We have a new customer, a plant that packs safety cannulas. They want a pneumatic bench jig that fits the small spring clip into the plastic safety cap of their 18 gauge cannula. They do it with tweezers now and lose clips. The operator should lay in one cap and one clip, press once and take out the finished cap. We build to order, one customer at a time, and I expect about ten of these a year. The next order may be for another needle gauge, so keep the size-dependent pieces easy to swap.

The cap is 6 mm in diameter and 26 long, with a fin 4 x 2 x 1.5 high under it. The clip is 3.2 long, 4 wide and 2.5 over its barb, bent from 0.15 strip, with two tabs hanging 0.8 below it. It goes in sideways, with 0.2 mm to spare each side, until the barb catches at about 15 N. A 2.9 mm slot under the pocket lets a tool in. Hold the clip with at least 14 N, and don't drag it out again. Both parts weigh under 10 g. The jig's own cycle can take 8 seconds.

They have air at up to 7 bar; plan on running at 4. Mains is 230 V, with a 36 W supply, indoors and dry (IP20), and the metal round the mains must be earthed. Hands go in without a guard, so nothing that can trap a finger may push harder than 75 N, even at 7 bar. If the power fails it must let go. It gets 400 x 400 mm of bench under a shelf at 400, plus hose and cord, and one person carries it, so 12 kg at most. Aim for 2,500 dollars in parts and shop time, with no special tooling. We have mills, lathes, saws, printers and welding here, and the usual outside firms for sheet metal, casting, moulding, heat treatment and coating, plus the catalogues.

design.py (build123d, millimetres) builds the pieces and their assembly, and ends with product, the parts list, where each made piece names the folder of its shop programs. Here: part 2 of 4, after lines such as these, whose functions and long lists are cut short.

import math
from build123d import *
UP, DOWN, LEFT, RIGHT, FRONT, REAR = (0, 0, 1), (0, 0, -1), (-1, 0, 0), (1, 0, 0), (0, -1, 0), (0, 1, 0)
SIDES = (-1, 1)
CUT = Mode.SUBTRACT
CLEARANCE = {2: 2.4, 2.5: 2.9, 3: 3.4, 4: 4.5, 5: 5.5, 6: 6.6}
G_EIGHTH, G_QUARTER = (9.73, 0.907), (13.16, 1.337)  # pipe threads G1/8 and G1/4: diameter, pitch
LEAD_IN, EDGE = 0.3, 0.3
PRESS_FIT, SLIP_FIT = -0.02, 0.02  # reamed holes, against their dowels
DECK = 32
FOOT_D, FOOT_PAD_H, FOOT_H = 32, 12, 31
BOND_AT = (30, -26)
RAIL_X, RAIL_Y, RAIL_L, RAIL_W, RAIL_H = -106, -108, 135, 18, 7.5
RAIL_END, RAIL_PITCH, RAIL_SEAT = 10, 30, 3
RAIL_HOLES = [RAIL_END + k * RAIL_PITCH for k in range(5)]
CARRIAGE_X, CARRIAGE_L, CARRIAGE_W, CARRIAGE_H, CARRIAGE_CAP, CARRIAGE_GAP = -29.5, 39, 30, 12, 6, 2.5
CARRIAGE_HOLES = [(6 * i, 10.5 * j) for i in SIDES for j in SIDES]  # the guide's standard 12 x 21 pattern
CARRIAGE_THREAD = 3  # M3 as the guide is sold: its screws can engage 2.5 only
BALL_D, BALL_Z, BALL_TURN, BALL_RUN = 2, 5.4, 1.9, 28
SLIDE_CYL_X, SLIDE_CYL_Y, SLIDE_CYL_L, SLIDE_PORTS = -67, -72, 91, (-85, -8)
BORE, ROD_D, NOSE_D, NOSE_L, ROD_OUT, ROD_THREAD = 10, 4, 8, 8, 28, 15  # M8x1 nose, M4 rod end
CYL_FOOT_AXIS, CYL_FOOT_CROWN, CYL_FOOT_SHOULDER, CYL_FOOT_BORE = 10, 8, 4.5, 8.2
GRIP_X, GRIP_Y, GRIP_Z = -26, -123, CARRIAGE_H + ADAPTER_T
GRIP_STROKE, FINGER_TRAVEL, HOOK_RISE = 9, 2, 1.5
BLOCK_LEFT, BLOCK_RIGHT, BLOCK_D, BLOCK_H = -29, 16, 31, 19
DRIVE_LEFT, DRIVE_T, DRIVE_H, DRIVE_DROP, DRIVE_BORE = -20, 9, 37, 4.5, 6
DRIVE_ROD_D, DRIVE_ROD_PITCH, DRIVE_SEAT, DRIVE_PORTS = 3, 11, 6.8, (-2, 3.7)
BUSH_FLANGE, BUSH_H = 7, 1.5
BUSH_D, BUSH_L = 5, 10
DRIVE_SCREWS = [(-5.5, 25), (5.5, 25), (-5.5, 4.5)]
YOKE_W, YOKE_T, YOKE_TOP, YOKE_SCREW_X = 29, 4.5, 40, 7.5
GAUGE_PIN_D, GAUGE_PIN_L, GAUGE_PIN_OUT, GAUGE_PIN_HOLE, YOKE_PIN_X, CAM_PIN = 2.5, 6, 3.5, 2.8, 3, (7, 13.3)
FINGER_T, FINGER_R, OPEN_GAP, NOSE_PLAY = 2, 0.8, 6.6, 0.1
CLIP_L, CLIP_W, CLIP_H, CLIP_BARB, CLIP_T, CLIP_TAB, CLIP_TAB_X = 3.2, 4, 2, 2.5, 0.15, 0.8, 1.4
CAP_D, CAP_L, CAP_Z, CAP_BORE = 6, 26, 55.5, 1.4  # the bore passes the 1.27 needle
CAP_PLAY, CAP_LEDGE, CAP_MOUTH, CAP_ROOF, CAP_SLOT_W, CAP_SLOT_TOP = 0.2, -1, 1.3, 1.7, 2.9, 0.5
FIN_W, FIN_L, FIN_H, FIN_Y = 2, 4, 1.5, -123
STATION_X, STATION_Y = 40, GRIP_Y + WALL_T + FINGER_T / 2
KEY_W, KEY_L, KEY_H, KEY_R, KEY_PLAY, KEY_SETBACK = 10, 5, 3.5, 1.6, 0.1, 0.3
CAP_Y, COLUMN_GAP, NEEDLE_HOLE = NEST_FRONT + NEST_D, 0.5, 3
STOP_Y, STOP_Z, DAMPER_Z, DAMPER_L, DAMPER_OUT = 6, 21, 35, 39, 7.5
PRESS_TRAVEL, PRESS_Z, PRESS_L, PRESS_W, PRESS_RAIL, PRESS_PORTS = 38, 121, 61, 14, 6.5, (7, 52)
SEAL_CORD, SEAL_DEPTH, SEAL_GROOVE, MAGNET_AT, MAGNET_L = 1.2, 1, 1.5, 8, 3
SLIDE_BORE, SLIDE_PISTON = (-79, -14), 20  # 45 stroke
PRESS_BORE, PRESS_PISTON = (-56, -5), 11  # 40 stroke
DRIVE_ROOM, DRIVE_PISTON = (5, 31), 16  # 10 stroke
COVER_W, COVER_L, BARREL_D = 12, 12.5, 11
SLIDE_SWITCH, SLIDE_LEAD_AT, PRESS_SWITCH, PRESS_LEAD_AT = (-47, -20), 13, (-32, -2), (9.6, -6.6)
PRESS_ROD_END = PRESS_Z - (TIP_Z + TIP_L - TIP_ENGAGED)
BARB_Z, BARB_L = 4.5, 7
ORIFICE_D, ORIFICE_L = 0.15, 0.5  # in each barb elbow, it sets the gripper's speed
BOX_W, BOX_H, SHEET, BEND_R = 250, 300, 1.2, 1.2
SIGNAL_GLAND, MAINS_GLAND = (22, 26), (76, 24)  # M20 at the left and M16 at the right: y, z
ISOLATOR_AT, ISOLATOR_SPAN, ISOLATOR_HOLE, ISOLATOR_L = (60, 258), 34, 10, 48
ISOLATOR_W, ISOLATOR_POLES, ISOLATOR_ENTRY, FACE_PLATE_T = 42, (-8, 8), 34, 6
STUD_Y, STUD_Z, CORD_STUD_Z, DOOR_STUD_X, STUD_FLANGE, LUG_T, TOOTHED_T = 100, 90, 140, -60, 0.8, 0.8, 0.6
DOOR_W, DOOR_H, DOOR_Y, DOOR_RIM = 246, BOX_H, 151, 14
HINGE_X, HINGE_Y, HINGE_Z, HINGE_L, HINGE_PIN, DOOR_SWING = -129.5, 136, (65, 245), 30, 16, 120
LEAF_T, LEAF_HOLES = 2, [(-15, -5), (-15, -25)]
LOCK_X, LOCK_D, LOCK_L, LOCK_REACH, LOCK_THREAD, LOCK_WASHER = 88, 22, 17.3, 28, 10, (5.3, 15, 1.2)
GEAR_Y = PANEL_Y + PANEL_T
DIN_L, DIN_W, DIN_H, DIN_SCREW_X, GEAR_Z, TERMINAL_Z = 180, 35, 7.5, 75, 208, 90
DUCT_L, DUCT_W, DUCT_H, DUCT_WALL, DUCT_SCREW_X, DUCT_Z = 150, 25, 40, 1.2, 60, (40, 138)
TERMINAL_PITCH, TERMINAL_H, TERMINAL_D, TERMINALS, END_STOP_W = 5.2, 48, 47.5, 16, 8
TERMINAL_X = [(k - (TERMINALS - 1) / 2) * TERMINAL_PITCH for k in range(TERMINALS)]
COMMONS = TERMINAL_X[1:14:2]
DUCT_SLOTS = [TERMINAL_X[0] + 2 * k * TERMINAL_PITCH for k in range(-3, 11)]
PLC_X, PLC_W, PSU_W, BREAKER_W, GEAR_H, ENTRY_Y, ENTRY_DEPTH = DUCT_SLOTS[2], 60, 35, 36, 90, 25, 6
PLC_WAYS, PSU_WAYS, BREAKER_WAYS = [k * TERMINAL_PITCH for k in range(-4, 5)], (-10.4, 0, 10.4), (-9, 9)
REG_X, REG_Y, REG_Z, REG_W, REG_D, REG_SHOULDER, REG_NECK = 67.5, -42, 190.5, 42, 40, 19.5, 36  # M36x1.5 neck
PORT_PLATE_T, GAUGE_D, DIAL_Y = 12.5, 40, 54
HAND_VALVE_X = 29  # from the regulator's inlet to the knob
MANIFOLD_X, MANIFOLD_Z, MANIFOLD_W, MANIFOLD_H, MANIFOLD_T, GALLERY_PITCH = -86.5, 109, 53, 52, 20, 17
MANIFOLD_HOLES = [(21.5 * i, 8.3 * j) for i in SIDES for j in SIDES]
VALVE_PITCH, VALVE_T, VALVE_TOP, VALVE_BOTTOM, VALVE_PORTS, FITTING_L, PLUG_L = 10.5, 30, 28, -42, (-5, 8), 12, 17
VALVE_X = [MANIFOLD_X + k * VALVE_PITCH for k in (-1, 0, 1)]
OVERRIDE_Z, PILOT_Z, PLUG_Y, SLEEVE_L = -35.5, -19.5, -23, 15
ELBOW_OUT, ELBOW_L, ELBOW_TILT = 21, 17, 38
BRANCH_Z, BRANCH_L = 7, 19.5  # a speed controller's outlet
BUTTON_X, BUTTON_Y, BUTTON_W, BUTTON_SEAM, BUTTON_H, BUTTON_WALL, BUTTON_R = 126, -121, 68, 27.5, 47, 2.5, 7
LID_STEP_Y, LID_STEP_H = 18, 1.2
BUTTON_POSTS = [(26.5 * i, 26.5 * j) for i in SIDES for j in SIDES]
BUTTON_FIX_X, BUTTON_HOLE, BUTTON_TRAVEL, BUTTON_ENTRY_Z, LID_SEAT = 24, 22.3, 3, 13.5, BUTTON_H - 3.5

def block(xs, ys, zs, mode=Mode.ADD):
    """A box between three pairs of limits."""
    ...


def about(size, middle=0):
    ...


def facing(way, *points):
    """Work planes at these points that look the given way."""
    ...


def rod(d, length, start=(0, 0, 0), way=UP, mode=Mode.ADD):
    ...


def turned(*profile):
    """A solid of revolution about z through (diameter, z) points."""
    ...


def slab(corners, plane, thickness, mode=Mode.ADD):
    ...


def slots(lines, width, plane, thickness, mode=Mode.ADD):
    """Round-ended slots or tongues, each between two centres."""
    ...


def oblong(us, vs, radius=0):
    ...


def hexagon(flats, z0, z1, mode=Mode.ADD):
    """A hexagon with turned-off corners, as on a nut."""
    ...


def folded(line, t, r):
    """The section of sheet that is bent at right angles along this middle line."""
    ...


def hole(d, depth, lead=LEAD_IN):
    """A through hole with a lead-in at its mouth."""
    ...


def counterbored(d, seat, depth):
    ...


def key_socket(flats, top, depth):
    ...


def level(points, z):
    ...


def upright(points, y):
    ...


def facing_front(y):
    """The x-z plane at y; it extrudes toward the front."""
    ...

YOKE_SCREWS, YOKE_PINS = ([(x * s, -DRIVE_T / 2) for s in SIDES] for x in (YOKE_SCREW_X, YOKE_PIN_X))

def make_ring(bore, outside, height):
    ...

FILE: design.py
def make_gland(d, flats, length, bore):
    with BuildPart() as gland:
        add(turned((bore, -8), (d, -8), (d, 0), (flats - 2, 0), (flats - 2, length - 6), (flats - 4, length - 2.5), (bore + 4, length), (bore, length)))
        hexagon(flats, 0, 4)
        hexagon(flats, 8, length - 6)
        add(turned((d, 4), (2 * flats, 4), (2 * flats, 6.5), (d, 6.5)), mode=CUT)
        rod(bore, length, mode=CUT)
    return gland.part


def make_foot_pad():
    return turned((0, 0), (FOOT_D - 2, 0), (FOOT_D, 1.5), (FOOT_D, 4.5), (FOOT_D - 3, 6.5), (22, 7), (20, 10), (16, FOOT_PAD_H), (8, FOOT_PAD_H), (8, 5), (0, 5))


def make_foot_stem():
    with BuildPart() as stem:
        add(turned((0, 5), (8, 5), (8, FOOT_H - 0.8), (6.4, FOOT_H), (0, FOOT_H)))
        hexagon(12, FOOT_PAD_H, FOOT_PAD_H + 4)
    return stem.part


# ---------------------------------------------------------------- guide and cylinders

def make_rail():
    with BuildPart() as rail:
        block((0, RAIL_L), about(RAIL_W), (0, RAIL_H))
        chamfer(rail.edges().filter_by(Axis.X), 0.4)
        for s in SIDES:
            rod(BALL_D + 0.06, RAIL_L, (0, s * RAIL_W / 2, BALL_Z), RIGHT, CUT)
        with facing(UP, *[(x, 0, RAIL_H) for x in RAIL_HOLES]):
            counterbored(3, RAIL_H - RAIL_SEAT, RAIL_H)
    return rail.part


def carriage_section(xs, width):
    block(xs, about(width), (CARRIAGE_GAP, CARRIAGE_H))
    block(xs, about(RAIL_W + 0.6), (0, RAIL_H + 0.4), CUT)


def make_carriage():
    steel = CARRIAGE_L - 2 * CARRIAGE_CAP
    with BuildPart() as body:
        carriage_section(about(steel), CARRIAGE_W)
        chamfer(body.edges().filter_by(Axis.X).group_by(Axis.Z)[-1], EDGE)
        for s in SIDES:
            for y in (RAIL_W / 2, RAIL_W / 2 + 2 * BALL_TURN):  # loaded race and return bore
                rod(BALL_D + 0.06, steel, (-steel / 2, s * y, BALL_Z), RIGHT, CUT)
        with Locations(*level(CARRIAGE_HOLES, CARRIAGE_H)):
            rod(3, CARRIAGE_THREAD, way=DOWN, mode=CUT)
    return body.part


def make_carriage_cap():
    with BuildPart() as cap:
        carriage_section((CARRIAGE_L / 2 - CARRIAGE_CAP, CARRIAGE_L / 2), CARRIAGE_W - 0.4)
        block((0, CARRIAGE_L), about(CARRIAGE_W), (CARRIAGE_H - 0.4, CARRIAGE_H), CUT)
        for s in SIDES:  # the balls turn back here
            block((0, BALL_RUN / 2 + BALL_TURN + BALL_D / 2 + 0.1), about(2 * BALL_TURN + BALL_D + 0.2, s * (RAIL_W / 2 + BALL_TURN)), about(BALL_D + 0.2, BALL_Z), CUT)
    return cap.part


def make_ball_chain():
    with BuildPart() as chain:
        with BuildSketch():
            SlotCenterToCenter(BALL_RUN, 2 * BALL_TURN + 0.6)
            SlotCenterToCenter(BALL_RUN, 2 * BALL_TURN - 0.6, mode=CUT)
        extrude(amount=0.2, both=True)
        with GridLocations(BALL_RUN / 12, 2 * BALL_TURN, 13, 2):
            Sphere(BALL_D / 2, rotation=(0, 0, 45))
        with GridLocations(BALL_RUN + 2 * BALL_TURN, 0, 2, 1):
            Sphere(BALL_D / 2, rotation=(0, 0, 45))
    return chain.part


def piston(bore, rod_d, length, reach):
    """The profile of a piston with grooves for seal and magnet; z = 0 is its rod side, and the rod ends at reach."""
    d, seal, magnet = bore - 0.1, bore - 2 * SEAL_DEPTH, bore - 3
    return [(0, reach), (rod_d - 0.6, reach), (rod_d, reach - 0.3), (rod_d, 0), (d, 0), (d, -1.5), (seal, -1.5), (seal, -1.5 - SEAL_GROOVE), (d, -1.5 - SEAL_GROOVE),
            (d, -MAGNET_AT + MAGNET_L), (magnet, -MAGNET_AT + MAGNET_L), (magnet, -MAGNET_AT), (d, -MAGNET_AT), (d, -length), (0, -length)]


def barrel(bore, rod_d, zs, nose_end):
    """Cuts a cylinder's bore, rod bush and rod seal groove; the rod leaves toward +z."""
    gland, groove = zs[1] + 1.5, rod_d + 2 * SEAL_DEPTH
    add(turned((0, zs[0]), (bore, zs[0]), (bore, zs[1]), (rod_d + 0.1, zs[1]), (rod_d + 0.1, gland), (groove, gland), (groove, gland + SEAL_GROOVE),
               (rod_d + 0.1, gland + SEAL_GROOVE), (rod_d + 0.1, nose_end), (0, nose_end)), mode=CUT)


def make_slide_cylinder():
    """Along z, with the rod cover's face at z = 0 the ports toward +x and the front toward +y."""
    with BuildPart() as case:
        rod(BARREL_D, SLIDE_CYL_L, way=DOWN)
        for z, length in ((-SLIDE_CYL_L, 10), (-COVER_L, COVER_L)):
            slab(oblong(about(COVER_W), about(COVER_W), 2.5), Plane.XY.offset(z), length)
        with Locations((0, 0, SLIDE_BORE[0] - 1), (0, 0, SLIDE_BORE[1] + 0.8)):
            Torus(BARREL_D / 2 + 0.2, 0.6, mode=CUT)  # the barrel is rolled into its covers
        rod(NOSE_D, NOSE_L)
        barrel(BORE, ROD_D, SLIDE_BORE, NOSE_L)
        for z, end in zip(SLIDE_PORTS, SLIDE_BORE):
            rod(5, 3.3, (COVER_W / 2, 0, z), LEFT, CUT)
            rod(1, abs(end - z), (3.5, 0, min(z, end)), UP, CUT)
    return case.part


def make_slide_rod():
    return turned(*piston(BORE, ROD_D, SLIDE_PISTON, ROD_OUT - SLIDE_BORE[0] - SLIDE_PISTON))


def make_slide_switch():
    with BuildPart() as switch:
        block((BARREL_D / 2 + 0.4, BARREL_D / 2 + 11), (-3.5, 4.5), SLIDE_SWITCH)
        chamfer(switch.edges().filter_by(Axis.Z).group_by(Axis.X)[-1], 1)
        rod(3.1, 5, (SLIDE_LEAD_AT, 0, SLIDE_SWITCH[0]), UP, CUT)
    return switch.part


def make_switch_band():
    zs = (SLIDE_SWITCH[1] - 9, SLIDE_SWITCH[1] - 1.5)
    with BuildPart() as band:
        rod(BARREL_D + 0.8, zs[1] - zs[0], (0, 0, zs[0]))
        block((0, BARREL_D / 2 + 9.5), (4.5, 5.5), zs)
        rod(BARREL_D, zs[1] - zs[0], (0, 0, zs[0]), UP, CUT)
        with facing(REAR, (BARREL_D / 2 + 5.5, 5.5, sum(zs) / 2)):
            add(turned((0, 0), (5.5, 0), (5.5, 1), (3.5, 2), (0, 2)))
            block(about(3), about(0.7), (1, 2), CUT)
            block(about(0.7), about(3), (1, 2), CUT)
    return band.part


def make_press_cylinder():
    """Along z, with its mounting face at z = 0, the switch rail and ports toward +x and the front toward -y."""
    with BuildPart() as case:
        block(about(PRESS_W), about(PRESS_W), (-PRESS_L, 0))
        chamfer(case.edges().filter_by(Axis.Z), 1.2)
        chamfer(case.edges().group_by(Axis.Z)[-1], 0.5)
        block((0, PRESS_W / 2 + PRESS_RAIL), (-4, 5), (-PRESS_L, 0))
        rod(NOSE_D, NOSE_L)
        rod(BORE + 1, 1.5, (0, 0, -PRESS_L), UP, CUT)  # seat of the end cover
        barrel(BORE, ROD_D, PRESS_BORE, NOSE_L)
        for z, end in zip(PRESS_PORTS, PRESS_BORE[::-1]):
            rod(5, 4, (PRESS_W / 2 + PRESS_RAIL, 0, -z), LEFT, CUT)
            rod(1, 7, (PRESS_W / 2 + PRESS_RAIL - 3, 0, -z + math.copysign(1.5, end + z)), LEFT, CUT)
        rod(2.5, 2, (PRESS_W / 2 + PRESS_RAIL - 2, -4, -43), REAR, CUT)
    return case.part


def make_press_rod():
    return turned(*piston(BORE, ROD_D, PRESS_PISTON, PRESS_ROD_END - PRESS_BORE[0] - PRESS_PISTON))


def make_press_switch():
    with BuildPart() as switch:
        block((PRESS_W / 2, PRESS_W / 2 + 4.8), (-8.8, -4), PRESS_SWITCH)
        block((PRESS_W / 2, PRESS_W / 2 + PRESS_RAIL), (-8.8, -4), (-19, -11))
        rod(3, 0.8, (PRESS_W / 2 + 4.3, -8.8, -15), FRONT)
        rod(3.1, 5, (*PRESS_LEAD_AT, PRESS_SWITCH[0]), UP, CUT)
    return switch.part


def make_gripper_drive():
    """Guided cylinder; z = 0 is its underside, and the piston's axis is the z axis."""
    with BuildPart() as case:
        block((DRIVE_LEFT, BLOCK_RIGHT), about(DRIVE_T), (0, DRIVE_H))
        fillet(case.edges().filter_by(Axis.Z).group_by(Axis.Y)[0].sort_by(Axis.X)[-1], 2.5)
        rod(BUSH_FLANGE, BUSH_H, (0, 0, DRIVE_H))
        for s in SIDES:
            block(about(1, 2.7 * s), (-DRIVE_T / 2, -DRIVE_T / 2 + 1), (0, DRIVE_H), CUT)  # grooves for a switch holder
            rod(DRIVE_ROD_D + 0.04, DRIVE_H, (s * DRIVE_ROD_PITCH, 0, 0), UP, CUT)
            rod(BUSH_D, BUSH_L, (s * DRIVE_ROD_PITCH, 0, DRIVE_H), DOWN, CUT)
        barrel(DRIVE_BORE, 3, DRIVE_ROOM, DRIVE_H + BUSH_H)
        for x, depth in zip(DRIVE_PORTS, (DRIVE_ROOM[0] + 0.5, DRIVE_ROOM[1] - 1)):
            rod(3, 3.5, (x, 0, 0), UP, CUT)
            rod(0.8, depth, (x, 0, 0), UP, CUT)
        rod(0.6, DRIVE_PORTS[1], (0, 0, DRIVE_ROOM[1] - 1.4), RIGHT, CUT)
        with facing(REAR, *[(x, -DRIVE_T / 2, z + DRIVE_DROP) for x, z in DRIVE_SCREWS]):
            rod(2.2, DRIVE_T, mode=CUT)
            rod(4.2, DRIVE_T - DRIVE_SEAT, mode=CUT)
        for d, x, z in ((2, -6.5, 24), (3, 7, 12.5), (1.5, 8.5, 34.5)):  # spare locating holes
            rod(d, 1.5, (x, -DRIVE_T / 2, z), REAR, CUT)
    return case.part


def make_yoke():
    top, seat = YOKE_TOP + DRIVE_DROP, DRIVE_ROOM[1] - GRIP_STROKE
    with BuildPart() as yoke:
        block(about(YOKE_W), about(DRIVE_T - 0.6), (top - YOKE_T, top))
        with Locations((0, 0, seat)):
            add(turned(*piston(DRIVE_BORE, 3, DRIVE_PISTON, top - seat)))
        for s in SIDES:
            rod(DRIVE_ROD_D, 55, (s * DRIVE_ROD_PITCH, 0, top), DOWN)
            rod(2.5, YOKE_T, (s * YOKE_SCREW_X, 0, top), DOWN, CUT)
        with facing(UP, *[(x, 0, top) for x, _ in YOKE_PINS]):
            hole(GAUGE_PIN_D + SLIP_FIT, YOKE_T)
    return yoke.part


def make_guide_bush():
    bore = DRIVE_ROD_D + 0.04
    return turned((bore, -BUSH_L), (BUSH_D, -BUSH_L), (BUSH_D, 0), (BUSH_FLANGE, 0), (BUSH_FLANGE, BUSH_H), (bore, BUSH_H))


def make_barb_elbow():
    with BuildPart() as elbow:
        add(turned((0, -3), (3, -3), (3, 0), (5, 0), (5, BARB_Z + 2.3), (0, BARB_Z + 2.3)))
        rod(2.8, BARB_L, (0, 0, BARB_Z), RIGHT)
        rod(1.4, BARB_Z + 3.7, (0, 0, -3), UP, CUT)
        rod(1.2, BARB_L, (0, 0, BARB_Z), RIGHT, CUT)
        with Locations((0, 0, -3)):
            add(make_ring(ORIFICE_D, 1.4, ORIFICE_L))
    return elbow.part


def make_controller_body():
    with BuildPart() as body:
        add(turned((0, 1), (9, 1), (9.8, 1.6), (9.8, 13), (0, 13)))
        with facing(RIGHT, (0, 0, BRANCH_Z)):
            add(turned((0, 0), (7, 0), (7, 5), (9.4, 6), (9.4, 16.5), (6, 16.5), (6, 18), (8.4, 18), (8.4, BRANCH_L), (0, BRANCH_L)))
            add(turned((0, 0), (2, 0), (2, 7), (4.1, 7), (4.1, BRANCH_L), (0, BRANCH_L)), mode=CUT)
        rod(5, 13, mode=CUT)
    return body.part


def make_controller_stem():
    with BuildPart() as stem:
        add(turned((2, -3), (5, -3), (5, 0), (7.6, 0), (7.6, 1), (5, 1), (5, 13), (2.6, 13), (2.6, 21.5), (5.6, 21.5), (5.6, 25), (4.6, 26), (0, 26), (0, 8), (2, 8)))
        hexagon(8, 13, 17)
        rod(8, 1.6, (0, 0, 18.2))
        rod(1.6, 3, (0, 0, BRANCH_Z), RIGHT, CUT)
    return stem.part


def make_damper():
    return turned((2.9, 0), (7, 0), (8, 0.5), (8, DAMPER_L - 5), (6.8, DAMPER_L - 5), (6.8, DAMPER_L), (0, DAMPER_L), (0, 28), (6, 28), (6, 10), (2.9, 10))


def make_damper_rod():
    return turned((0, -DAMPER_OUT), (2.8, -DAMPER_OUT), (2.8, 10), (5.9, 10), (5.9, 22), (0, 22))


def make_safety_cap():
    """The clip enters from the left, lies on two ledges, and catches behind a step in the roof."""
    station, end, width = STATION_Y - CAP_Y, CLIP_L / 2 + CAP_PLAY, CLIP_W + 2 * CAP_PLAY
    outside = -CAP_D / 2
    with BuildPart() as cap:
        rod(CAP_D, CAP_L, way=FRONT)
        fillet(cap.edges().filter_by(GeomType.CIRCLE), 1.8)
        slots([[(0, y) for y in about(FIN_L - FIN_W, FIN_Y - CAP_Y)]], FIN_W, Plane.XY.offset(outside - FIN_H), FIN_H + 1)  # fin
        chamfer(cap.edges().group_by(Axis.Z)[0], LEAD_IN)
        rod(CAP_BORE, CAP_L, way=FRONT, mode=CUT)
        block(about(CAP_D), about(CAP_SLOT_W, station), (outside, CAP_SLOT_TOP), CUT)  # way for the fingers
        slab([(outside, CAP_LEDGE - LEAD_IN), (-end, CAP_LEDGE), (end, CAP_LEDGE), (end, CAP_ROOF), (-end, CAP_ROOF), (-end, CAP_MOUTH), (outside, CAP_MOUTH)],
             facing_front(station + width / 2), width, CUT)  # pocket of the clip
        slab([(x, station + s * y) for s in SIDES for x, y in ((outside, width / 2 + 0.5), (-end, width / 2))[::s]], Plane.XY.offset(CAP_LEDGE), CAP_MOUTH - CAP_LEDGE, CUT)  # its flared mouth
    return cap.part


def make_safety_clip():
    """A strip folded round the needle's way; its top leaf rises backward as a barb."""
    t, heel = CLIP_T, CLIP_H - 0.4
    with BuildPart() as clip:
        slab([(0, heel), (0, 0), (CLIP_L, 0), (CLIP_L, CLIP_H), (0, CLIP_BARB), (0, CLIP_BARB - t), (CLIP_L - t, CLIP_H - t), (CLIP_L - t, t), (t, t), (t, heel)],
             facing_front(CLIP_W / 2), CLIP_W)
        for s in SIDES:
            block(about(2, CLIP_TAB_X), about(t, s * (FINGER_T + KEY_PLAY + t) / 2), (-CLIP_TAB, 0))
    return clip.part


# ---------------------------------------------------------------- air preparation and valves

def make_regulator_body():
    with BuildPart() as body:
        block(about(REG_W), about(REG_D), (-19, 10))
        chamfer(body.edges().filter_by(Axis.Z), 4)
        add(turned((0, 0), (REG_D - 0.4, 0), (REG_D - 0.4, REG_SHOULDER), (REG_NECK, REG_SHOULDER), (REG_NECK, 29), (26, 29), (26, 58), (0, 58)))
        rod(16, 4, (0, -REG_D / 2, 0), FRONT)
        add(turned((0, -19), (12, -19), (12, -6), (5, -6), (5, 8), (28, 8), (28, 18), (20, 18), (20, 54), (0, 54)), mode=CUT)  # valve seat and spring room
        rod(7, 8, (REG_W / 2, 0, 0), LEFT, CUT)
        rod(4, 20, (13.5, 0, -19), UP, CUT)  # inlet, down to the bowl
        add(turned((29, -19), (32, -19), (32, -13), (29, -13)), mode=CUT)  # the bowl screws in here
        rod(7, REG_W / 2, way=LEFT, mode=CUT)
        for s in SIDES:
            rod(10, 2.5, (s * REG_W / 2, 0, 0), (-s, 0, 0), CUT)  # takes the port plate's spigot
        rod(G_EIGHTH[0], 9, (0, -REG_D / 2 - 4, 0), REAR, CUT)
        rod(2, REG_D / 2, way=FRONT, mode=CUT)
    return body.part


def make_regulator_piston():
    return turned((0, -9), (9, -9), (9, -6), (2.5, -6), (2.5, 12), (27.9, 12), (27.9, 16), (0, 16))


def make_regulator_knob():
    with BuildPart() as knob:
        add(turned((26, 29), (29.5, 29), (29.5, 65), (27, 67), (18, 68), (17, 67.3), (0, 67.8), (0, 58), (26, 58)))
        with PolarLocations(14, 20):
            rod(3, 22, (0, 0, 43))
        rod(26, 29, (0, 0, 29), UP, CUT)
    return knob.part


def make_ring_nut():
    with BuildPart() as nut:
        add(turned((REG_NECK, 0), (41, 0), (41, 6), (39.5, 7), (REG_NECK, 7)))
        with PolarLocations(20.8, 36):
            rod(1.6, 7, mode=CUT)
    return nut.part


def make_port_plate():
    """Along z from the regulator's side; x is up and y toward the front."""
    with BuildPart() as plate:
        block(about(20), about(32), (0, PORT_PLATE_T))
        chamfer(plate.edges().filter_by(Axis.Z), 0.8)
        rod(10, 2.5, way=DOWN)
        rod(7, PORT_PLATE_T + 2.5, (0, 0, -2.5), UP, CUT)
        rod(G_QUARTER[0], 10, (0, 0, PORT_PLATE_T), DOWN, CUT)
        for s in SIDES:
            for side in SIDES:
                with facing((0, side, 0), (5 * s, 16 * side, PORT_PLATE_T / 2)):  # sunk heads of the tie pins
                    rod(4.2, 1.5, way=DOWN, mode=CUT)
                    add(turned((0, -1.5), (3.4, -1.5), (3.4, -0.8), (2.4, -0.3), (0, -0.3)))
    return plate.part


def make_bowl():
    return turned((32, -13), (32, -112), (26, -117), (12, -117), (12, -124), (8, -124), (8, -115), (25, -115), (29, -111), (29, -13))


def make_bowl_guard():
    with BuildPart() as guard:
        add(turned((32.2, -19), (37, -19), (37, -60), (35, -68), (35, -112), (33.5, -116.5), (29, -119), (14, -119), (14, -124), (12, -124), (12, -117), (26.2, -117), (32.2, -112)))
        for z, length in ((-40, 29), (-86.5, 31)):
            for angle in range(-15, 345, 90):
                slab(oblong(about(7), about(length, z), 1.5), Plane.YZ.rotated((0, 0, angle)).offset(14), 6, CUT)
    return guard.part


def make_filter_element():
    return turned((9.2, -12), (12, -12), (12, -19), (18, -19), (18, -46), (26, -48), (26, -50), (0, -50), (0, -46), (12, -46), (12, -22), (6, -22), (6, -19), (9.2, -19))


def make_drain():
    return turned((2.5, -104), (6, -104), (8, -115), (8, -124), (13, -124), (13, -128), (10, -130.5), (6, -130.5), (6.5, -135), (5, -137.5), (2.5, -137.5))


def make_gauge_case():
    """Along z from the regulator's axis; x points to the right."""
    with BuildPart() as case:
        add(turned((2, 17), (G_EIGHTH[0], 17), (G_EIGHTH[0], 33), (36, 33), (GAUGE_D, 35), (GAUGE_D, DIAL_Y - 2), (GAUGE_D - 1.5, DIAL_Y - 2),
                   (GAUGE_D - 1.5, DIAL_Y + 1), (GAUGE_D - 3, DIAL_Y + 1), (GAUGE_D - 3, 35), (2, 35)))
        hexagon(14, 27, 33)
        rod(2, 10, (0, 0, 25), UP, CUT)
    return case.part


def make_gauge_dial():
    with BuildPart() as dial:
        rod(GAUGE_D - 3, 1, (0, 0, DIAL_Y - 1))
        rod(1.5, 1, (0, 0, DIAL_Y), DOWN, CUT)
        with Locations((0, 0, DIAL_Y)):
            with PolarLocations(16, 9, -45, 270, endpoint=True):  # a tick for every 2 bar
                Box(3, 0.5, 0.6, mode=CUT)
            with PolarLocations(9.5, 12, -45, 270, endpoint=True):
                Box(1.4, 0.4, 0.6, mode=CUT)
    return dial.part


def make_gauge_needle():
    with BuildPart() as needle:
        slab([(-9, -1.5), (15, -0.3), (15, 0.3), (-9, 1.5)], Plane.XY.offset(DIAL_Y + 0.8), 0.5)
        rod(5, 1.6, (0, 0, DIAL_Y))
        rod(1.5, 1, (0, 0, DIAL_Y), DOWN)
    return needle.part


def make_gauge_bezel():
    return turned((GAUGE_D - 3, DIAL_Y + 1), (GAUGE_D - 1.5, DIAL_Y + 1), (GAUGE_D - 1.5, DIAL_Y - 2), (GAUGE_D, DIAL_Y - 2),
                  (GAUGE_D, DIAL_Y + 3), (GAUGE_D - 1.5, DIAL_Y + 4), (GAUGE_D - 3, DIAL_Y + 4))


def make_gauge_glass():
    return turned((0, DIAL_Y + 2.6), (GAUGE_D - 3, DIAL_Y + 2.6), (GAUGE_D - 3, DIAL_Y + 3.6), (0, DIAL_Y + 3.6))


def collet_tail(tube):
    """The barbed tail by which a release collet snaps into its fitting."""
    return [(tube + 1.4, -1.5), (tube + 2.2, -1.5), (tube + 1.4, -3)]


def collet_seat(tube):
    add(turned((0, 0), (tube + 1.4, 0), *collet_tail(tube), (0, -3)), mode=CUT)


def make_fitting(thread, engaged, flats, length, tube):
    """A straight push-in fitting, along z from the port's face."""
    with BuildPart() as fitting:
        add(turned((0, -engaged), (thread, -engaged), (thread, 0), (flats - 1, 0), (flats - 1, length), (0, length)))
        hexagon(flats, 0.5, 0.7 * length)
        add(turned((0, -engaged), (tube - 2, -engaged), (tube - 2, 1), (tube + 0.1, 1), (tube + 0.1, length), (0, length)), mode=CUT)
        with Locations((0, 0, length)):
            collet_seat(tube)
    return fitting.part


def make_collet(tube, outside):
    return turned((tube + 0.1, 3), (outside, 3), (outside, 1.2), (tube + 1.4, 1.2), *collet_tail(tube), (tube + 0.1, -3))


def make_hand_valve():
    """The knob's axis is z; air flows toward -x."""
    with BuildPart() as body:
        block(about(24), about(18), (-10, 12.5))
        chamfer(body.edges().filter_by(Axis.Y), 0.8)
        rod(15, 47.5, (-22.5, 0, 0), RIGHT)
        rod(17, 2, (0, 0, 12.5))
        for s in SIDES:
            rod(4, 18, (8.4 * s, -9, -6.5), REAR, CUT)
            for side in SIDES:
                block(about(9, 5.4 * s), (7.8 * side, 9 * side), (1.5, 11), CUT)
        rod(5, 47.5, (-22.5, 0, 0), RIGHT, CUT)
        rod(8.1, 14, (25, 0, 0), LEFT, CUT)
        rod(10, 6, (-22.5, 0, 0), RIGHT, CUT)
        with facing(RIGHT, (25, 0, 0)):
            collet_seat(8)
        rod(8, 19, (0, 0, 14.5), DOWN, CUT)
    return body.part

def make_hand_valve_knob():
    with BuildPart() as knob:
        rod(16, 7, (0, 0, 14.5))
        slab([(-7.5, 21), (7.5, 21), (7, 31, 1.5), (-7, 31, 1.5)], facing_front(2.5), 5)
        rod(7.9, 19, (0, 0, 14.5), DOWN)
        rod(4.5, 8, (-4, 0, 0), RIGHT, CUT)
    return knob.part


def make_hand_valve_nipple():
    with BuildPart() as nipple:
        rod(G_QUARTER[0], 9, (0, 0, -8))
        hexagon(16, 1, HAND_VALVE_X - 22.5)
        rod(10, 6, (0, 0, HAND_VALVE_X - 22.5))
        rod(5, HAND_VALVE_X, (0, 0, -8), UP, CUT)
    return nipple.part


def make_manifold():
    """y = 0 is its back."""
    with BuildPart() as body:
        block(about(MANIFOLD_W), (-MANIFOLD_T, 0), about(MANIFOLD_H))
        chamfer(body.edges().filter_by(Axis.X), 1)
        for s in SIDES:
            block(about(MANIFOLD_W), (-MANIFOLD_T, -MANIFOLD_T + 0.6), about(1.2, 19 * s), CUT)
        for z in (-GALLERY_PITCH, 0, GALLERY_PITCH):
            rod(G_EIGHTH[0], MANIFOLD_W, (-MANIFOLD_W / 2, -MANIFOLD_T / 2, z), RIGHT, CUT)
            with facing(REAR, *[(x - MANIFOLD_X, -MANIFOLD_T, 0.85 * z) for x in VALVE_X]):
                rod(3, MANIFOLD_T / 2, mode=CUT)
        with facing(FRONT, *upright(MANIFOLD_HOLES, 0)):
            rod(CLEARANCE[4], MANIFOLD_T, mode=CUT)
    return body.part


def make_valve():
    """y = 0 lies on the manifold."""
    width = VALVE_PITCH - 0.4
    with BuildPart() as body:
        block(about(width), (-VALVE_T, 0), (VALVE_BOTTOM, VALVE_TOP))
        chamfer(body.edges().filter_by(Axis.Z), 0.6)
        for z in (PILOT_Z, 17):  # seams of pilot and end cap
            block(about(width), (-VALVE_T, -VALVE_T + 0.5), about(0.5, z), CUT)
        with facing(FRONT, (0, -VALVE_T, -25), (0, -VALVE_T, 22.5)):
            add(turned((4, 0), (5.4, 0), (5.4, -1.2), (4, -1.2)), mode=CUT)
            block(about(2.6), about(0.6), (-0.8, 0), CUT)
            block(about(0.6), about(2.6), (-0.8, 0), CUT)
        with facing(FRONT, (0, -VALVE_T, OVERRIDE_Z)):
            add(turned((0, 0), (8, 0), (7, -1), (0, -1)), mode=CUT)
        for s in SIDES:
            block(about(2.6, 2.4 * s), (-VALVE_T, -VALVE_T + 1.5), about(1.2, VALVE_BOTTOM + 1.4), CUT)
        rod(4, 36, (0, -VALVE_T / 2, -18), UP, CUT)  # spool bore, with the ways to its five ports
        for z in VALVE_PORTS:
            rod(2.5, VALVE_T / 2, (0, -VALVE_T, z), REAR, CUT)
            rod(5, 5, (0, -VALVE_T, z), REAR, CUT)
        block(about(6), about(6, PLUG_Y), (VALVE_BOTTOM, VALVE_BOTTOM + 3), CUT)  # socket for the plug
        for z in (-GALLERY_PITCH, 0, GALLERY_PITCH):
            rod(3, VALVE_T / 2, (0, 0, 0.85 * z), FRONT, CUT)
    return body.part


def make_valve_fitting():
    with BuildPart() as fitting:
        add(turned((2.5, -4), (5, -4), (5, 0), (8.6, 0), (8.6, FITTING_L - 3), (4.1, FITTING_L - 3), (4.1, 1), (2.5, 1)))
        with Locations((0, 0, FITTING_L - 3)):
            collet_seat(4)
    return fitting.part


def make_valve_plug():
    with BuildPart() as plug:
        slab([(-4.8, 0), (4.8, 0), (4.8, -12), (3.6, -PLUG_L), (-3.6, -PLUG_L), (-4.8, -12)], facing_front(6), 12)
        block(about(2.4), (-7, -6), (-6, 0))
        block(about(6), about(6), (0, 3))
        rod(3, 6, (0, 0, -PLUG_L), UP, CUT)
    return plug.part


def make_silencer():
    return turned((5, -6), (G_EIGHTH[0], -6), (G_EIGHTH[0], 0), (13.5, 0), (13.5, 30), (11, 31.6), (0, 32), (0, 29), (8, 29), (8, 2), (5, 2))


def make_blanking_plug():
    with BuildPart() as plug:
        add(turned((0, -6), (G_EIGHTH[0], -6), (G_EIGHTH[0], 0), (14.5, 0), (14.5, 3), (13, 4), (0, 4)))
        key_socket(5, 4, 4)
    return plug.part


def make_elbow():
    with BuildPart() as elbow:
        add(turned((0, -6), (G_EIGHTH[0], -6), (G_EIGHTH[0], 0), (12.5, 0), (12.5, ELBOW_OUT + 4), (9, ELBOW_OUT + 6.3), (0, ELBOW_OUT + 6.3)))
        hexagon(13, 0, 6)
        with facing(RIGHT, (0, 0, ELBOW_OUT)):
            add(turned((0, 0), (11.5, 0), (11.5, ELBOW_L - 3), (8.5, ELBOW_L - 3), (8.5, ELBOW_L - 1.6), (12, ELBOW_L - 1.6), (12, ELBOW_L), (0, ELBOW_L)))
            add(turned((0, 0), (4, 0), (4, 6), (6.1, 6), (6.1, ELBOW_L), (0, ELBOW_L)), mode=CUT)
        rod(4.6, ELBOW_OUT + 8.5, (0, 0, -6), UP, CUT)
    return elbow.part


def make_hose_plug():
    with BuildPart() as plug:
        add(turned((0, 0), (13, 0), (13, 20), (12, 20), (12, 26), (9.5, 27), (9.5, 30), (12, 31), (12, 33), (10, 35), (10, 42), (0, 42)))
        hexagon(14, 8, 18)
        add(turned((0, 0), (8.1, 0), (8.1, 15), (6, 15), (6, 42), (0, 42)), mode=CUT)
    return plug.part


# ---------------------------------------------------------------- electrics

def make_din_rail():
    line = [(DIN_H - 0.5, -DIN_W / 2), (DIN_H - 0.5, -13), (0.5, -13), (0.5, 13), (DIN_H - 0.5, 13), (DIN_H - 0.5, DIN_W / 2)]
    with BuildPart() as rail:
        slab(folded(line, 1, 0.5), Plane.YZ.offset(-DIN_L / 2), DIN_L)
        with BuildSketch(Plane.XZ):
            with GridLocations(DIN_SCREW_X / 3, 0, 7, 1):
                SlotOverall(12, CLEARANCE[4])
        extrude(amount=-1, mode=CUT)
    return rail.part


def rail_device(width, steps):
    """A housing that clips on a 35 mm rail; steps are (height, depth) from its base outward."""
    for height, depth in steps:
        block(about(width), (5, depth), about(height))
    block(about(width), (DIN_H - 1, DIN_H), about(DIN_W + 0.1), CUT)
    block(about(width), (5, DIN_H), about(DIN_W - 1.4), CUT)


def wire_entries(ways, height, depth):
    """Wire holes above and below, each with its screw in front."""
    for s in SIDES:
        with facing((0, 0, -s), *[(x, ENTRY_Y, s * height / 2) for x in ways]):
            rod(3.2, ENTRY_DEPTH, mode=CUT)
        with facing(FRONT, *[(x, depth, s * (height / 2 - 5)) for x in ways]):
            rod(3.6, 4, mode=CUT)


def make_plc():
    with BuildPart() as plc:
        rail_device(PLC_W, [(GEAR_H, 50), (58, 80)])
        wire_entries(PLC_WAYS, GEAR_H, 50)
        block((-24, -4), (78, 80), (-22, 6), CUT)  # programming port
        with facing(FRONT, *[(4 + 3 * k, 80, 14 * s) for k in range(8) for s in SIDES]):
            rod(1.6, 0.5, mode=CUT)
    return plc.part


def make_power_supply():
    with BuildPart() as supply:
        rail_device(PSU_W, [(GEAR_H, 38), (64, 50), (45, 60)])
        wire_entries(PSU_WAYS, GEAR_H, 38)
        with Locations(*[(4 * k, 44, 32 * s) for k in range(-3, 4) for s in SIDES]):
            Box(1.5, 8, 6, mode=CUT)  # vents
    return supply.part


def make_breaker():
    with BuildPart() as breaker:
        rail_device(BREAKER_W, [(GEAR_H, 50), (45, 68)])
        wire_entries(BREAKER_WAYS, GEAR_H, 50)
        block(about(0.5), (67.5, 68), about(45), CUT)
        slab([(68, -6), (77, 3), (75, 7), (68, 4)], Plane.YZ.offset(-14), 28)
    return breaker.part


def make_terminal():
    with BuildPart() as terminal:
        rail_device(TERMINAL_PITCH, [(TERMINAL_H, TERMINAL_D - 6), (26, TERMINAL_D)])
        wire_entries([0], TERMINAL_H, TERMINAL_D - 6)
        rod(2.5, 10, (0, TERMINAL_D, 0), FRONT, CUT)
    return terminal.part


def make_bridge():
    with BuildPart() as bridge:
        block((COMMONS[0] - 2, COMMONS[-1] + 2), (0, 3), about(4))
        with facing(FRONT, *[(x, 0, 0) for x in COMMONS]):
            rod(2.5, 9)
    return bridge.part


def make_end_stop():
    with BuildPart() as stop:
        rail_device(END_STOP_W, [(46, 20), (30, 34)])
        rod(5, 5, (0, 34, 0), FRONT, CUT)
    return stop.part


def make_duct():
    with BuildPart() as duct:
        block(about(DUCT_L), (0, DUCT_H), about(DUCT_W))
        block(about(DUCT_L), (DUCT_WALL, DUCT_H), about(DUCT_W - 2 * DUCT_WALL), CUT)
        for s in SIDES:
            block(about(DUCT_L), (DUCT_H - 3, DUCT_H), (s * DUCT_W / 2, s * (DUCT_W / 2 + 0.6)))
            rod(CLEARANCE[4], DUCT_WALL, (s * DUCT_SCREW_X, 0, 0), REAR, CUT)
        with Locations(*[(x, 0, 0) for x in DUCT_SLOTS]):
            block(about(6), (8, DUCT_H), about(2 * DUCT_W), CUT)
    return duct.part


def make_duct_lid():
    with BuildPart() as lid:
        block(about(DUCT_L), (DUCT_H - 4, DUCT_H + 1), about(DUCT_W + 3.2))
        block(about(DUCT_L), (DUCT_H - 3, DUCT_H), about(DUCT_W + 1.2), CUT)
        block(about(DUCT_L), (DUCT_H - 4, DUCT_H), about(DUCT_W), CUT)
    return lid.part


def make_isolator():
    """Along z, which points out of the box; z = 0 is the inside of the wall, and x is up."""
    with BuildPart() as body:
        slab(oblong(about(ISOLATOR_W), about(ISOLATOR_W), 4), Plane.XY.offset(-ISOLATOR_L), ISOLATOR_L)
        add(turned((0, 0), (6.1, 0), (6.1, -20), (14, -20), (14, -40), (0, -40)), mode=CUT)
        for s in SIDES:
            rod(4, 10, (0, s * ISOLATOR_SPAN / 2, 0), DOWN, CUT)
            with facing((-s, 0, 0), *[(s * ISOLATOR_W / 2, y, -ISOLATOR_ENTRY) for y in ISOLATOR_POLES]):
                rod(3.2, ENTRY_DEPTH, mode=CUT)
    return body.part


def make_isolator_shaft():
    with BuildPart() as shaft:
        add(turned((0, -40), (13.9, -40), (13.9, -20), (6, -20), (6, 20), (0, 20)))
        block((2, 3), about(6), (8, 20), CUT)
    return shaft.part


def make_isolator_plate():
    with BuildPart() as plate:
        slab(oblong(about(46), about(46), 4), Plane.XY, FACE_PLATE_T)
        rod(7, FACE_PLATE_T, mode=CUT)
        for s in SIDES:
            rod(CLEARANCE[4], FACE_PLATE_T, (0, s * ISOLATOR_SPAN / 2, 0), UP, CUT)
            rod(8.5, 3.5, (0, s * ISOLATOR_SPAN / 2, FACE_PLATE_T), DOWN, CUT)
    return plate.part


def make_isolator_handle():
    with BuildPart() as handle:
        add(turned((0, 6.5), (22, 6.5), (22, 12), (19, 14), (0, 14)))
        slab([(-11.5, 12), (12, 12), (10.5, 25, 1.5), (-5.5, 31.5, 1), (-11.5, 31.5, 1)], facing_front(5), 10)
        rod(6, 20 - SHEET, mode=CUT)
        block((2, 3.2), about(6), (8 - SHEET, 20))
    return handle.part


def button_shell(zs, room):
    slab(oblong(about(BUTTON_W), about(BUTTON_W), BUTTON_R), Plane.XY.offset(zs[0]), zs[1] - zs[0])
    inner = about(BUTTON_W - 2 * BUTTON_WALL)
    slab(oblong(inner, inner, BUTTON_R - BUTTON_WALL), Plane.XY.offset(room[0]), room[1] - room[0], CUT)
    with Locations(*level(BUTTON_POSTS, room[0])):
        rod(11, room[1] - room[0])


def make_button_base():
    with BuildPart() as base:
        button_shell((0, BUTTON_SEAM), (BUTTON_WALL, BUTTON_SEAM))
        with Locations(*level(BUTTON_POSTS, BUTTON_SEAM)):
            rod(4, 14, way=DOWN, mode=CUT)
        for s in SIDES:
            rod(CLEARANCE[4], BUTTON_WALL, (s * BUTTON_FIX_X, 0, 0), UP, CUT)
        with facing(FRONT, (0, -BUTTON_W / 2, BUTTON_ENTRY_Z)):
            add(turned((19.5, 0), (22, 0), (21.4, -1), (20.1, -1)), mode=CUT)  # knock-out
        rod(12.5, BUTTON_WALL, (0, BUTTON_W / 2, BUTTON_ENTRY_Z), FRONT, CUT)
        for s in SIDES:
            block(about(4, 20 * s), about(BUTTON_W), (0, 0.7), CUT)  # drain grooves
    return base.part


def make_button_lid():
    top = BUTTON_H + LID_STEP_H
    with BuildPart() as strip:  # raised along the rear edge
        slab(oblong(about(BUTTON_W), about(BUTTON_W), BUTTON_R), Plane.XY.offset(BUTTON_H - 2), LID_STEP_H + 2)
        fillet(strip.edges().group_by(Axis.Z)[-1], 1.5)
        block(about(BUTTON_W), (-BUTTON_W / 2, LID_STEP_Y), (0, top), CUT)
    with BuildPart() as lid:
        button_shell((BUTTON_SEAM, BUTTON_H), (BUTTON_SEAM, BUTTON_H - BUTTON_WALL))
        fillet(lid.edges().group_by(Axis.Z)[-1], 1.5)
        add(strip.part)
        rod(BUTTON_HOLE, BUTTON_H, mode=CUT)
        with Locations(*level(BUTTON_POSTS, top)):
            rod(4.3, top - BUTTON_SEAM, way=DOWN, mode=CUT)
            rod(8.4, top - LID_SEAT, way=DOWN, mode=CUT)
    return lid.part


def make_button_bezel():
    with BuildPart() as bezel:
        add(turned((8.1, -14), (21, -14), (22, -13.4), (22, -12), (21.2, -12), (21.2, -10), (22, -10), (22, 0), (29, 0), (29, 10.5), (28, 12),
                   (25.2, 12), (25.2, 5), (18, 5), (18, -8), (8.1, -8)))
        block((12, 13.4), about(3), (10.5, 12), CUT)  # notch to lever the cap out
    return bezel.part


def make_button_cap():
    return turned((0, 11.6), (23.5, 11.6), (25, 11), (25, 5 + BUTTON_TRAVEL), (8, 5 + BUTTON_TRAVEL), (8, -14), (12, -14), (12, -15), (0, -15))


def make_contact_block():
    with BuildPart() as contact:
        block(about(16), about(34), (-38, -14))
        add(turned((0, -16), (24.5, -16), (24.5, -10.2), (22, -10.2), (21.3, -11.2), (21.3, -11.95), (22.1, -11.95), (22.1, -14), (0, -14)))  # collar that clips on the button's stem
        rod(12.4, 5, (0, 0, -14), DOWN, CUT)
        for s in SIDES:
            rod(2.6, 5, (4 * s, 17, BUTTON_ENTRY_Z - BUTTON_H), FRONT, CUT)
    return contact.part


def make_mains_plug():
    with BuildPart() as plug:
        slab([(-25, 0, 6), (25, 0, 6), (25, 22, 8), (12, 50, 6), (-12, 50, 6), (-25, 22, 8)], Plane.XY, 20)
        fillet(plug.edges().group_by(Axis.Z)[0], 3)
        rod(7.2, 12, (0, 0, 10), REAR, CUT)
        block(about(4), about(8, 39), (20, 42.5))  # pins to BS 1363
        for s in SIDES:
            block(about(6.4, 11.1 * s), about(4, 16.8), (20, 37.5))
    return plug.part


def make_cable_tie(bundle):
    with BuildPart() as tie:
        add(make_ring(bundle, bundle + 1.8, 2.5))
        block((bundle / 2 + 0.4, bundle / 2 + 4), about(4.6), (-1, 3.5))
    return tie.part


# ---------------------------------------------------------------- door hardware

def make_hinge_pin():
    reach = -BOX_W / 2 - HINGE_X
    with BuildPart() as half:
        rod(8, HINGE_L, way=DOWN)
        add(turned((0, 0), (4, 0), (4, HINGE_PIN - 0.6), (2.8, HINGE_PIN), (0, HINGE_PIN)))
        slab([(0, 0), (0, -4), (reach - LEAF_T, -8), (reach - LEAF_T, -21), (reach, -21), (reach, -3)], Plane.XY.offset(-HINGE_L), HINGE_L)
        with facing(LEFT, *[(reach, y, z) for y, z in LEAF_HOLES]):
            rod(CLEARANCE[4], LEAF_T, mode=CUT)
        block((-11, 0), (-6, 0), (-HINGE_L, 0))
        block((-11, -4.2), (-6, 0), (0, 6))  # stops the open door
    return half.part


def make_hinge_socket():
    reach = -DOOR_W / 2 - HINGE_X
    with BuildPart() as half:
        rod(8, HINGE_L)
        slab([(0, 0), (reach, 2), (reach, reach * math.tan(math.radians(180 - DOOR_SWING)))], Plane.XY, HINGE_L)
        rod(4.2, HINGE_PIN + 1, mode=CUT)
    return half.part


def make_lock_housing():
    return turned((14, -LOCK_L), (LOCK_D, -LOCK_L), (LOCK_D, 0), (28, 0), (28, 2), (25, 4), (18, 4), (18, 0), (14, 0))


def make_lock_insert():
    with BuildPart() as insert:
        add(turned((0, -LOCK_L), (13.9, -LOCK_L), (13.9, 0), (17.8, 0), (17.8, 3.5), (0, 3.5)))
        block(about(8), about(8), (-LOCK_L - 2.4, -LOCK_L))
        block(about(14), about(2), (1, 3.5), CUT)
        rod(5, LOCK_THREAD, (0, 0, -LOCK_L - 2.4), UP, CUT)
    return insert.part


def make_lock_cam():
    with BuildPart() as cam:
        slab(oblong((-10, LOCK_REACH), about(20), 6), Plane.XY, 2.5)
        chamfer(cam.edges().group_by(Axis.Z)[-1], 4.5, 2, reference=cam.faces().sort_by(Axis.Z)[-1])  # ramp that draws the door onto its gasket
        block(about(8.1), about(8.1), (0, 2.5), CUT)
    return cam.part


# ---------------------------------------------------------------- placing

def at(x, y, z, way=UP, across=None):
    """A place above the deck; the piece's z axis looks along way, and its x axis along across."""
    return Location(Plane((x, y, z + DECK), across or (UP if way[0] else RIGHT), way))


def on_gripper(x, y, z, way=UP, across=None):
    return at(GRIP_X + x, GRIP_Y + y, GRIP_Z + z, way, across)


def spot(place, x=0, y=0, z=0):
    """Where a piece's point lies in the product."""
    return [round(v, 3) for v in (place * Pos(x, y, z)).position]


def swung(degrees):
    return math.cos(math.radians(degrees)), math.sin(math.radians(degrees))


slide_cylinder = at(SLIDE_CYL_X, SLIDE_CYL_Y, CYL_FOOT_AXIS, RIGHT)
press_cylinder = at(STATION_X, STATION_Y, PRESS_Z, DOWN, LEFT)
drive = on_gripper(0, -DRIVE_T / 2, -DRIVE_DROP)
barbs = [drive * Location(Plane((x, 0, 0), (*swung(angle), 0), DOWN)) for x, angle in zip(DRIVE_PORTS, (215, 237))]
controllers = [at(SLIDE_CYL_X + x, SLIDE_CYL_Y, CYL_FOOT_AXIS + COVER_W / 2, UP, (*swung(angle), 0)) for x, angle in zip(SLIDE_PORTS, (65, 85))] + [
    at(STATION_X - PRESS_W / 2 - PRESS_RAIL, STATION_Y, PRESS_Z + z, LEFT, (0, *swung(angle))) for z, angle in zip(PRESS_PORTS, (30, -25))]
regulator = at(REG_X, REG_Y, REG_Z)
outlet, inlet = (at(REG_X + s * (REG_W / 2 + PORT_PLATE_T), REG_Y, REG_Z, (s, 0, 0)) for s in SIDES)
hand_valve = regulator * Pos(REG_W / 2 + PORT_PLATE_T + HAND_VALVE_X, 0, 0)
elbow = at(MANIFOLD_X + MANIFOLD_W / 2, -MANIFOLD_T / 2, MANIFOLD_Z, RIGHT, (0, *swung(180 - ELBOW_TILT)))
valve_ports = [at(x, -MANIFOLD_T - VALVE_T, MANIFOLD_Z + z, FRONT) for x in VALVE_X for z in VALVE_PORTS]
valve_plugs = [at(x, PLUG_Y - MANIFOLD_T, MANIFOLD_Z + VALVE_BOTTOM) for x in VALVE_X]
studs = [at(s * (BOX_W / 2 - SHEET), STUD_Y, STUD_Z, (-s, 0, 0), way) for s, way in zip(SIDES, (UP, DOWN))] + [
    at(DOOR_STUD_X, DOOR_Y - SHEET, STUD_Z, FRONT, UP), at(BOX_W / 2 - SHEET, STUD_Y, CORD_STUD_Z, LEFT, DOWN)]
bond = at(*BOND_AT, 0, UP, (*swung(55), 0))
mains_plug = at(176, 222, -DECK, UP, REAR)
hose_plug = at(288, 26, 7 - DECK, (*swung(50), 0), (*swung(140), 0))


# ---------------------------------------------------------------- tubes and wires
# A station is a point of a cable with its direction there (None: it follows its neighbours) and the body that holds it.

def via(*points):
    return [(Vector(x, y, z + DECK), None, "frame") for x, y, z in points]


def leaving(place, start, way, *lengths, body="frame"):
    """A straight run out of a piece, from a point and along a direction in the piece's own coordinates."""
    point = (place * Pos(*start)).position
    way = (place * Pos(*start) * Pos(*way)).position - point
    return [(point + way * length, way, body) for length in lengths]


def entering(*run, **more):
    return [(point, -way, body) for point, way, body in leaving(*run, **more)[::-1]]


def steered(stations):
    """Gives each station the direction of the circle through it and its neighbours."""
    points, out = [s[0] for s in stations], []
    for k, (point, way, body) in enumerate(stations):
        before, after = point - points[max(k - 1, 0)], points[min(k + 1, len(points) - 1)] - point
        if way is None:
            way = before * after.length ** 2 + after * before.length ** 2 if before.length and after.length else before + after
        out.append((point, way.normalized(), body))
    return out


def strand(spine, right, out):
    """One cable of a bundle, so far to the side of its spine and toward the viewer as the bundle starts."""
    front, run = Vector(FRONT), []
    for point, way, body in steered(spine):
        front = (front - way * front.dot(way)).normalized()
        run.append((point + way.cross(front) * right + front * out, way, body))
    return run


def dressed(radius, *corners):
    """A wire laid in straight lengths, with round bends at the corners."""
    points = [Vector(x, y, z + DECK) for x, y, z in corners]
    ways = [(b - a).normalized() for a, b in zip(points, points[1:])]
    run = [(points[0], ways[0], "frame")]
    for point, before, after in zip(points[1:], ways, ways[1:]):
        reach = radius * math.tan(math.radians(before.get_angle(after)) / 2)
        run += [(point - before * reach, before, "frame"), (point + after * reach, after, "frame")]
    return run + [(points[-1], ways[-1], "frame")]


def cable(d, finish, *runs):
    stations = steered([station for run in runs for station in run])
    return {"d": d, "finish": finish, "through": [[body, [round(v, 2) for v in point], [round(v, 3) for v in way]] for point, way, body in stations]}


def threaded(station, back=0):
    """The place of a sleeve or tie that starts at this station."""
    point, way, _ = station
    front = Vector(FRONT) + Vector(0, 0, 0.5)
    return Location(Plane(point - way * back, (front - way * front.dot(way)).normalized(), way))


TUBE, CLEAR_TUBE, GREY_LEAD = "black plastic", "#d5d8cd plastic", "#b9bbbd plastic"
RED, DARK, BROWN, AZURE, NAVY, EARTH = "#c0202a plastic", "black plastic", "#6b3d1e plastic", "#3d8fd6 plastic", "#1c2f7a plastic", "#7fb52c plastic"

RISER = via((-80, -82, 138), (-71, -80, 152))
ARCH = via((-52, -77, 168), (-32, -76, 173), (-12, -79, 171))
DROP = via((-53, -37, 146), (-54, -31, 124), (-55, -30, 99), (-50, -27, 62), (-55, -27, 34))
GLAND_LOOP = via((-132, -20, 7), (-155, -16, 8), (-170, -1, 15), (-166, 17, 24)) + leaving(at(-BOX_W / 2, *SIGNAL_GLAND), (0, 0, 0), RIGHT, -29, 10)
valve_ends = [leaving(port, (0, 0, 2), UP, 0, FITTING_L - 1) for port in valve_ports]
controller_ends = [entering(place, (8, 0, BRANCH_Z), RIGHT, 0, BRANCH_L - 7.5, *[BRANCH_L - 7 + SLEEVE_L] * (k == 0)) for k, place in enumerate(controllers)]
controller_ends[2][:0] = entering(controllers[2] * Pos(BRANCH_L + 5, 0, BRANCH_Z + 0.8) * Rot(0, -20, 0), (0, 0, 0), RIGHT, 0, SLEEVE_L + 0.5)  # leans toward the valves
barb_ends = [entering(place, (BARB_L, 0, BARB_Z), RIGHT, 0, SLEEVE_L + 1, body="slide") for place in barbs]
# With its coil off, each valve feeds its upper port. These lead to the rod ends of all three cylinders.
air_tubes = [
    cable(8, TUBE, leaving(hand_valve, (12, 0, 0), RIGHT, 0, 18), via((198, -40, 179), (238, -32, 128), (252, -24, 50), (260, -12, 2)), entering(hose_plug, (0, 0, 14), DOWN, 0, 16)),
    cable(6, TUBE, leaving(outlet, (0, 0, 2), UP, 0, 15), via((-10, -43, 187), (-33, -44, 167), (-39, -39, 140)), entering(elbow, (7, 0, ELBOW_OUT), RIGHT, 0, ELBOW_L - 7)),
    cable(4, CLEAR_TUBE, valve_ends[0], via((-96, -82, 115)), strand(RISER, -4.1, 1.3), via((-66, -67, 170), (-57, -46, 169)), strand(DROP, -1, -2.9),
          via((-72, -22, 13), (-100, -21, 3), (-126, -27, 2.2), (-137, -46, 2.2), (-140, -72, 2.2), (-143, -104, 2.2), (-137, -137, 2.5), (-122, -163, 3), (-100, -173, 4)), barb_ends[0]),
    cable(4, CLEAR_TUBE, valve_ends[1], via((-93, -77, 125)), strand(RISER, -2.5, -2.5), via((-64, -66, 165), (-56, -49, 164)), strand(DROP, 2.9, -1.2),
          via((-72, -18, 10), (-102, -17, 2.5), (-130, -24, 2.2), (-141, -45, 2.2), (-144.5, -72, 2.2), (-147.5, -104, 2.2), (-142, -138, 2.5), (-124, -167, 3), (-98, -179, 4)), barb_ends[1]),
    cable(4, TUBE, valve_ends[2], via((-86, -83, 116)), strand(RISER, 0, 3), strand(ARCH, -2.4, 1.4), via((9, -82, 164), (12, -84, 163)), controller_ends[3]),
    cable(4, TUBE, valve_ends[3], via((-85, -76, 124)), strand(RISER, 1.6, -2.5), strand(ARCH, 1.8, 1), via((7, -75, 158), (9, -76, 155)), controller_ends[2]),
    cable(4, TUBE, valve_ends[4], via((-79, -83, 116)), strand(RISER, 4, 1.3), via((-57, -75, 158), (-54, -52, 164)), strand(DROP, -1.7, 1.3),
          via((-68, -29, 19), (-100, -27, 16), (-122, -27, 20)), controller_ends[0]),
    cable(4, GREY_LEAD, valve_ends[5], via((-69, -79, 109), (-60, -75, 89), (-56, -54, 70), (-57, -35, 52), (-66, -32, 31)), controller_ends[1]),
]

WAY_Y = GEAR_Y + ENTRY_Y
TERMINAL_LOW, TERMINAL_HIGH = about(TERMINAL_H - 2 * ENTRY_DEPTH + 1, TERMINAL_Z)
GEAR_LOW, GEAR_HIGH = about(GEAR_H - 2 * ENTRY_DEPTH + 1, GEAR_Z)
FORK_Z_ABOVE_DUCT = DUCT_Z[0] + DUCT_W / 2 + 1.5


def to_terminal(k, y, z, side=0):
    """Along the lower duct, and up through the slot under terminal k."""
    slot = TERMINAL_X[k - k % 2] + side
    return via((-80, y, z)) + leaving(at(slot - 16, y, z), (0, 0, 0), RIGHT, 0) + leaving(at(slot, WAY_Y, FORK_Z_ABOVE_DUCT), (0, 0, 0), UP, -5, 0)


def into_terminal(k):
    return leaving(at(TERMINAL_X[k], WAY_Y, TERMINAL_LOW), (0, 0, 0), UP, -ENTRY_DEPTH, 0)


def over_duct(k):
    """From the room of the box, above the lower duct, and up into terminal k."""
    z = DUCT_Z[0] + DUCT_W / 2 + 5
    return dressed(7, (TERMINAL_X[k], GEAR_Y + DUCT_H + 5, z), (TERMINAL_X[k], WAY_Y, z), (TERMINAL_X[k], WAY_Y, TERMINAL_LOW))


slide_lead = leaving(slide_cylinder, (SLIDE_LEAD_AT, 0, SLIDE_SWITCH[0] + 4.5), DOWN, 0, 5, 5.5 + SLEEVE_L)
press_lead = leaving(press_cylinder, (*PRESS_LEAD_AT, PRESS_SWITCH[0] + 4.5), DOWN, 0, 8, 8.5 + SLEEVE_L)
BUTTON_FORK = (BUTTON_X, BUTTON_Y + BUTTON_W / 2 - 8.5, BUTTON_ENTRY_Z)
leads = [
    *[cable(1.3, finish, leaving(plug, (side, 0, 5.5 - PLUG_L), DOWN, 0, 7 + SLEEVE_L), via((x - 7, -41, 22 - n + side), (-113, -33, 11 + side + n)),
            strand(GLAND_LOOP, 1.4 * n - 1.4, -3.4 if side < 0 else -2), to_terminal(2 * n, 24 + 3 * n, 32 + side, side), into_terminal(2 * n + (side > 0)))
      for n, (plug, x) in enumerate(zip(valve_plugs, VALVE_X)) for side, finish in ((-0.7, RED), (0.7, DARK))],
    cable(3, GREY_LEAD, slide_lead, via((-141, -60, 13), (-134, -54, 5), (-120, -48, 4), (-113, -34, 8)), strand(GLAND_LOOP, -3.4, 0.5), to_terminal(6, 34, 32)),
    cable(3, GREY_LEAD, press_lead, via((30, -117, 190), (24, -104, 193), (13, -88, 180), (1, -78, 173)), via((-12, -76, 172), (-30, -66, 171), (-44, -49, 162)),
          strand(DROP, 2.6, 2.6), via((-70, -23, 18), (-105, -22, 9)), strand(GLAND_LOOP, 3.4, 0.5), to_terminal(8, 38, 32)),
    cable(4, CLEAR_TUBE, leaving(at(*BUTTON_FORK), (0, 0, 0), REAR, 0, 29), via((117, -38, 7), (96, -20, 3), (70, -12, 2.5), (25, -9, 2.5), (-70, -8, 2.5), (-108, -13, 5)),
          strand(GLAND_LOOP, 0, 2.4), to_terminal(10, 42, 32)),
    *[cable(1.3, finish, leaving(at(TERMINAL_X[k], WAY_Y, FORK_Z_ABOVE_DUCT), (side, 0, 0), UP, 0), into_terminal(k + (side > 0)))
      for k in (6, 8, 10) for side, finish in ((-0.7, BROWN), (0.7, AZURE))],
    *[cable(1.3, finish, leaving(at(*BUTTON_FORK), (0.7 * s, 0, 0), FRONT, 0), leaving(at(BUTTON_X + 4 * s, BUTTON_Y + 17, BUTTON_ENTRY_Z), (0, 0, 0), FRONT, 0, 4.5))
      for s, finish in zip(SIDES, (BROWN, AZURE))],
]

CORD_END = (92, MAINS_GLAND[0], 52)
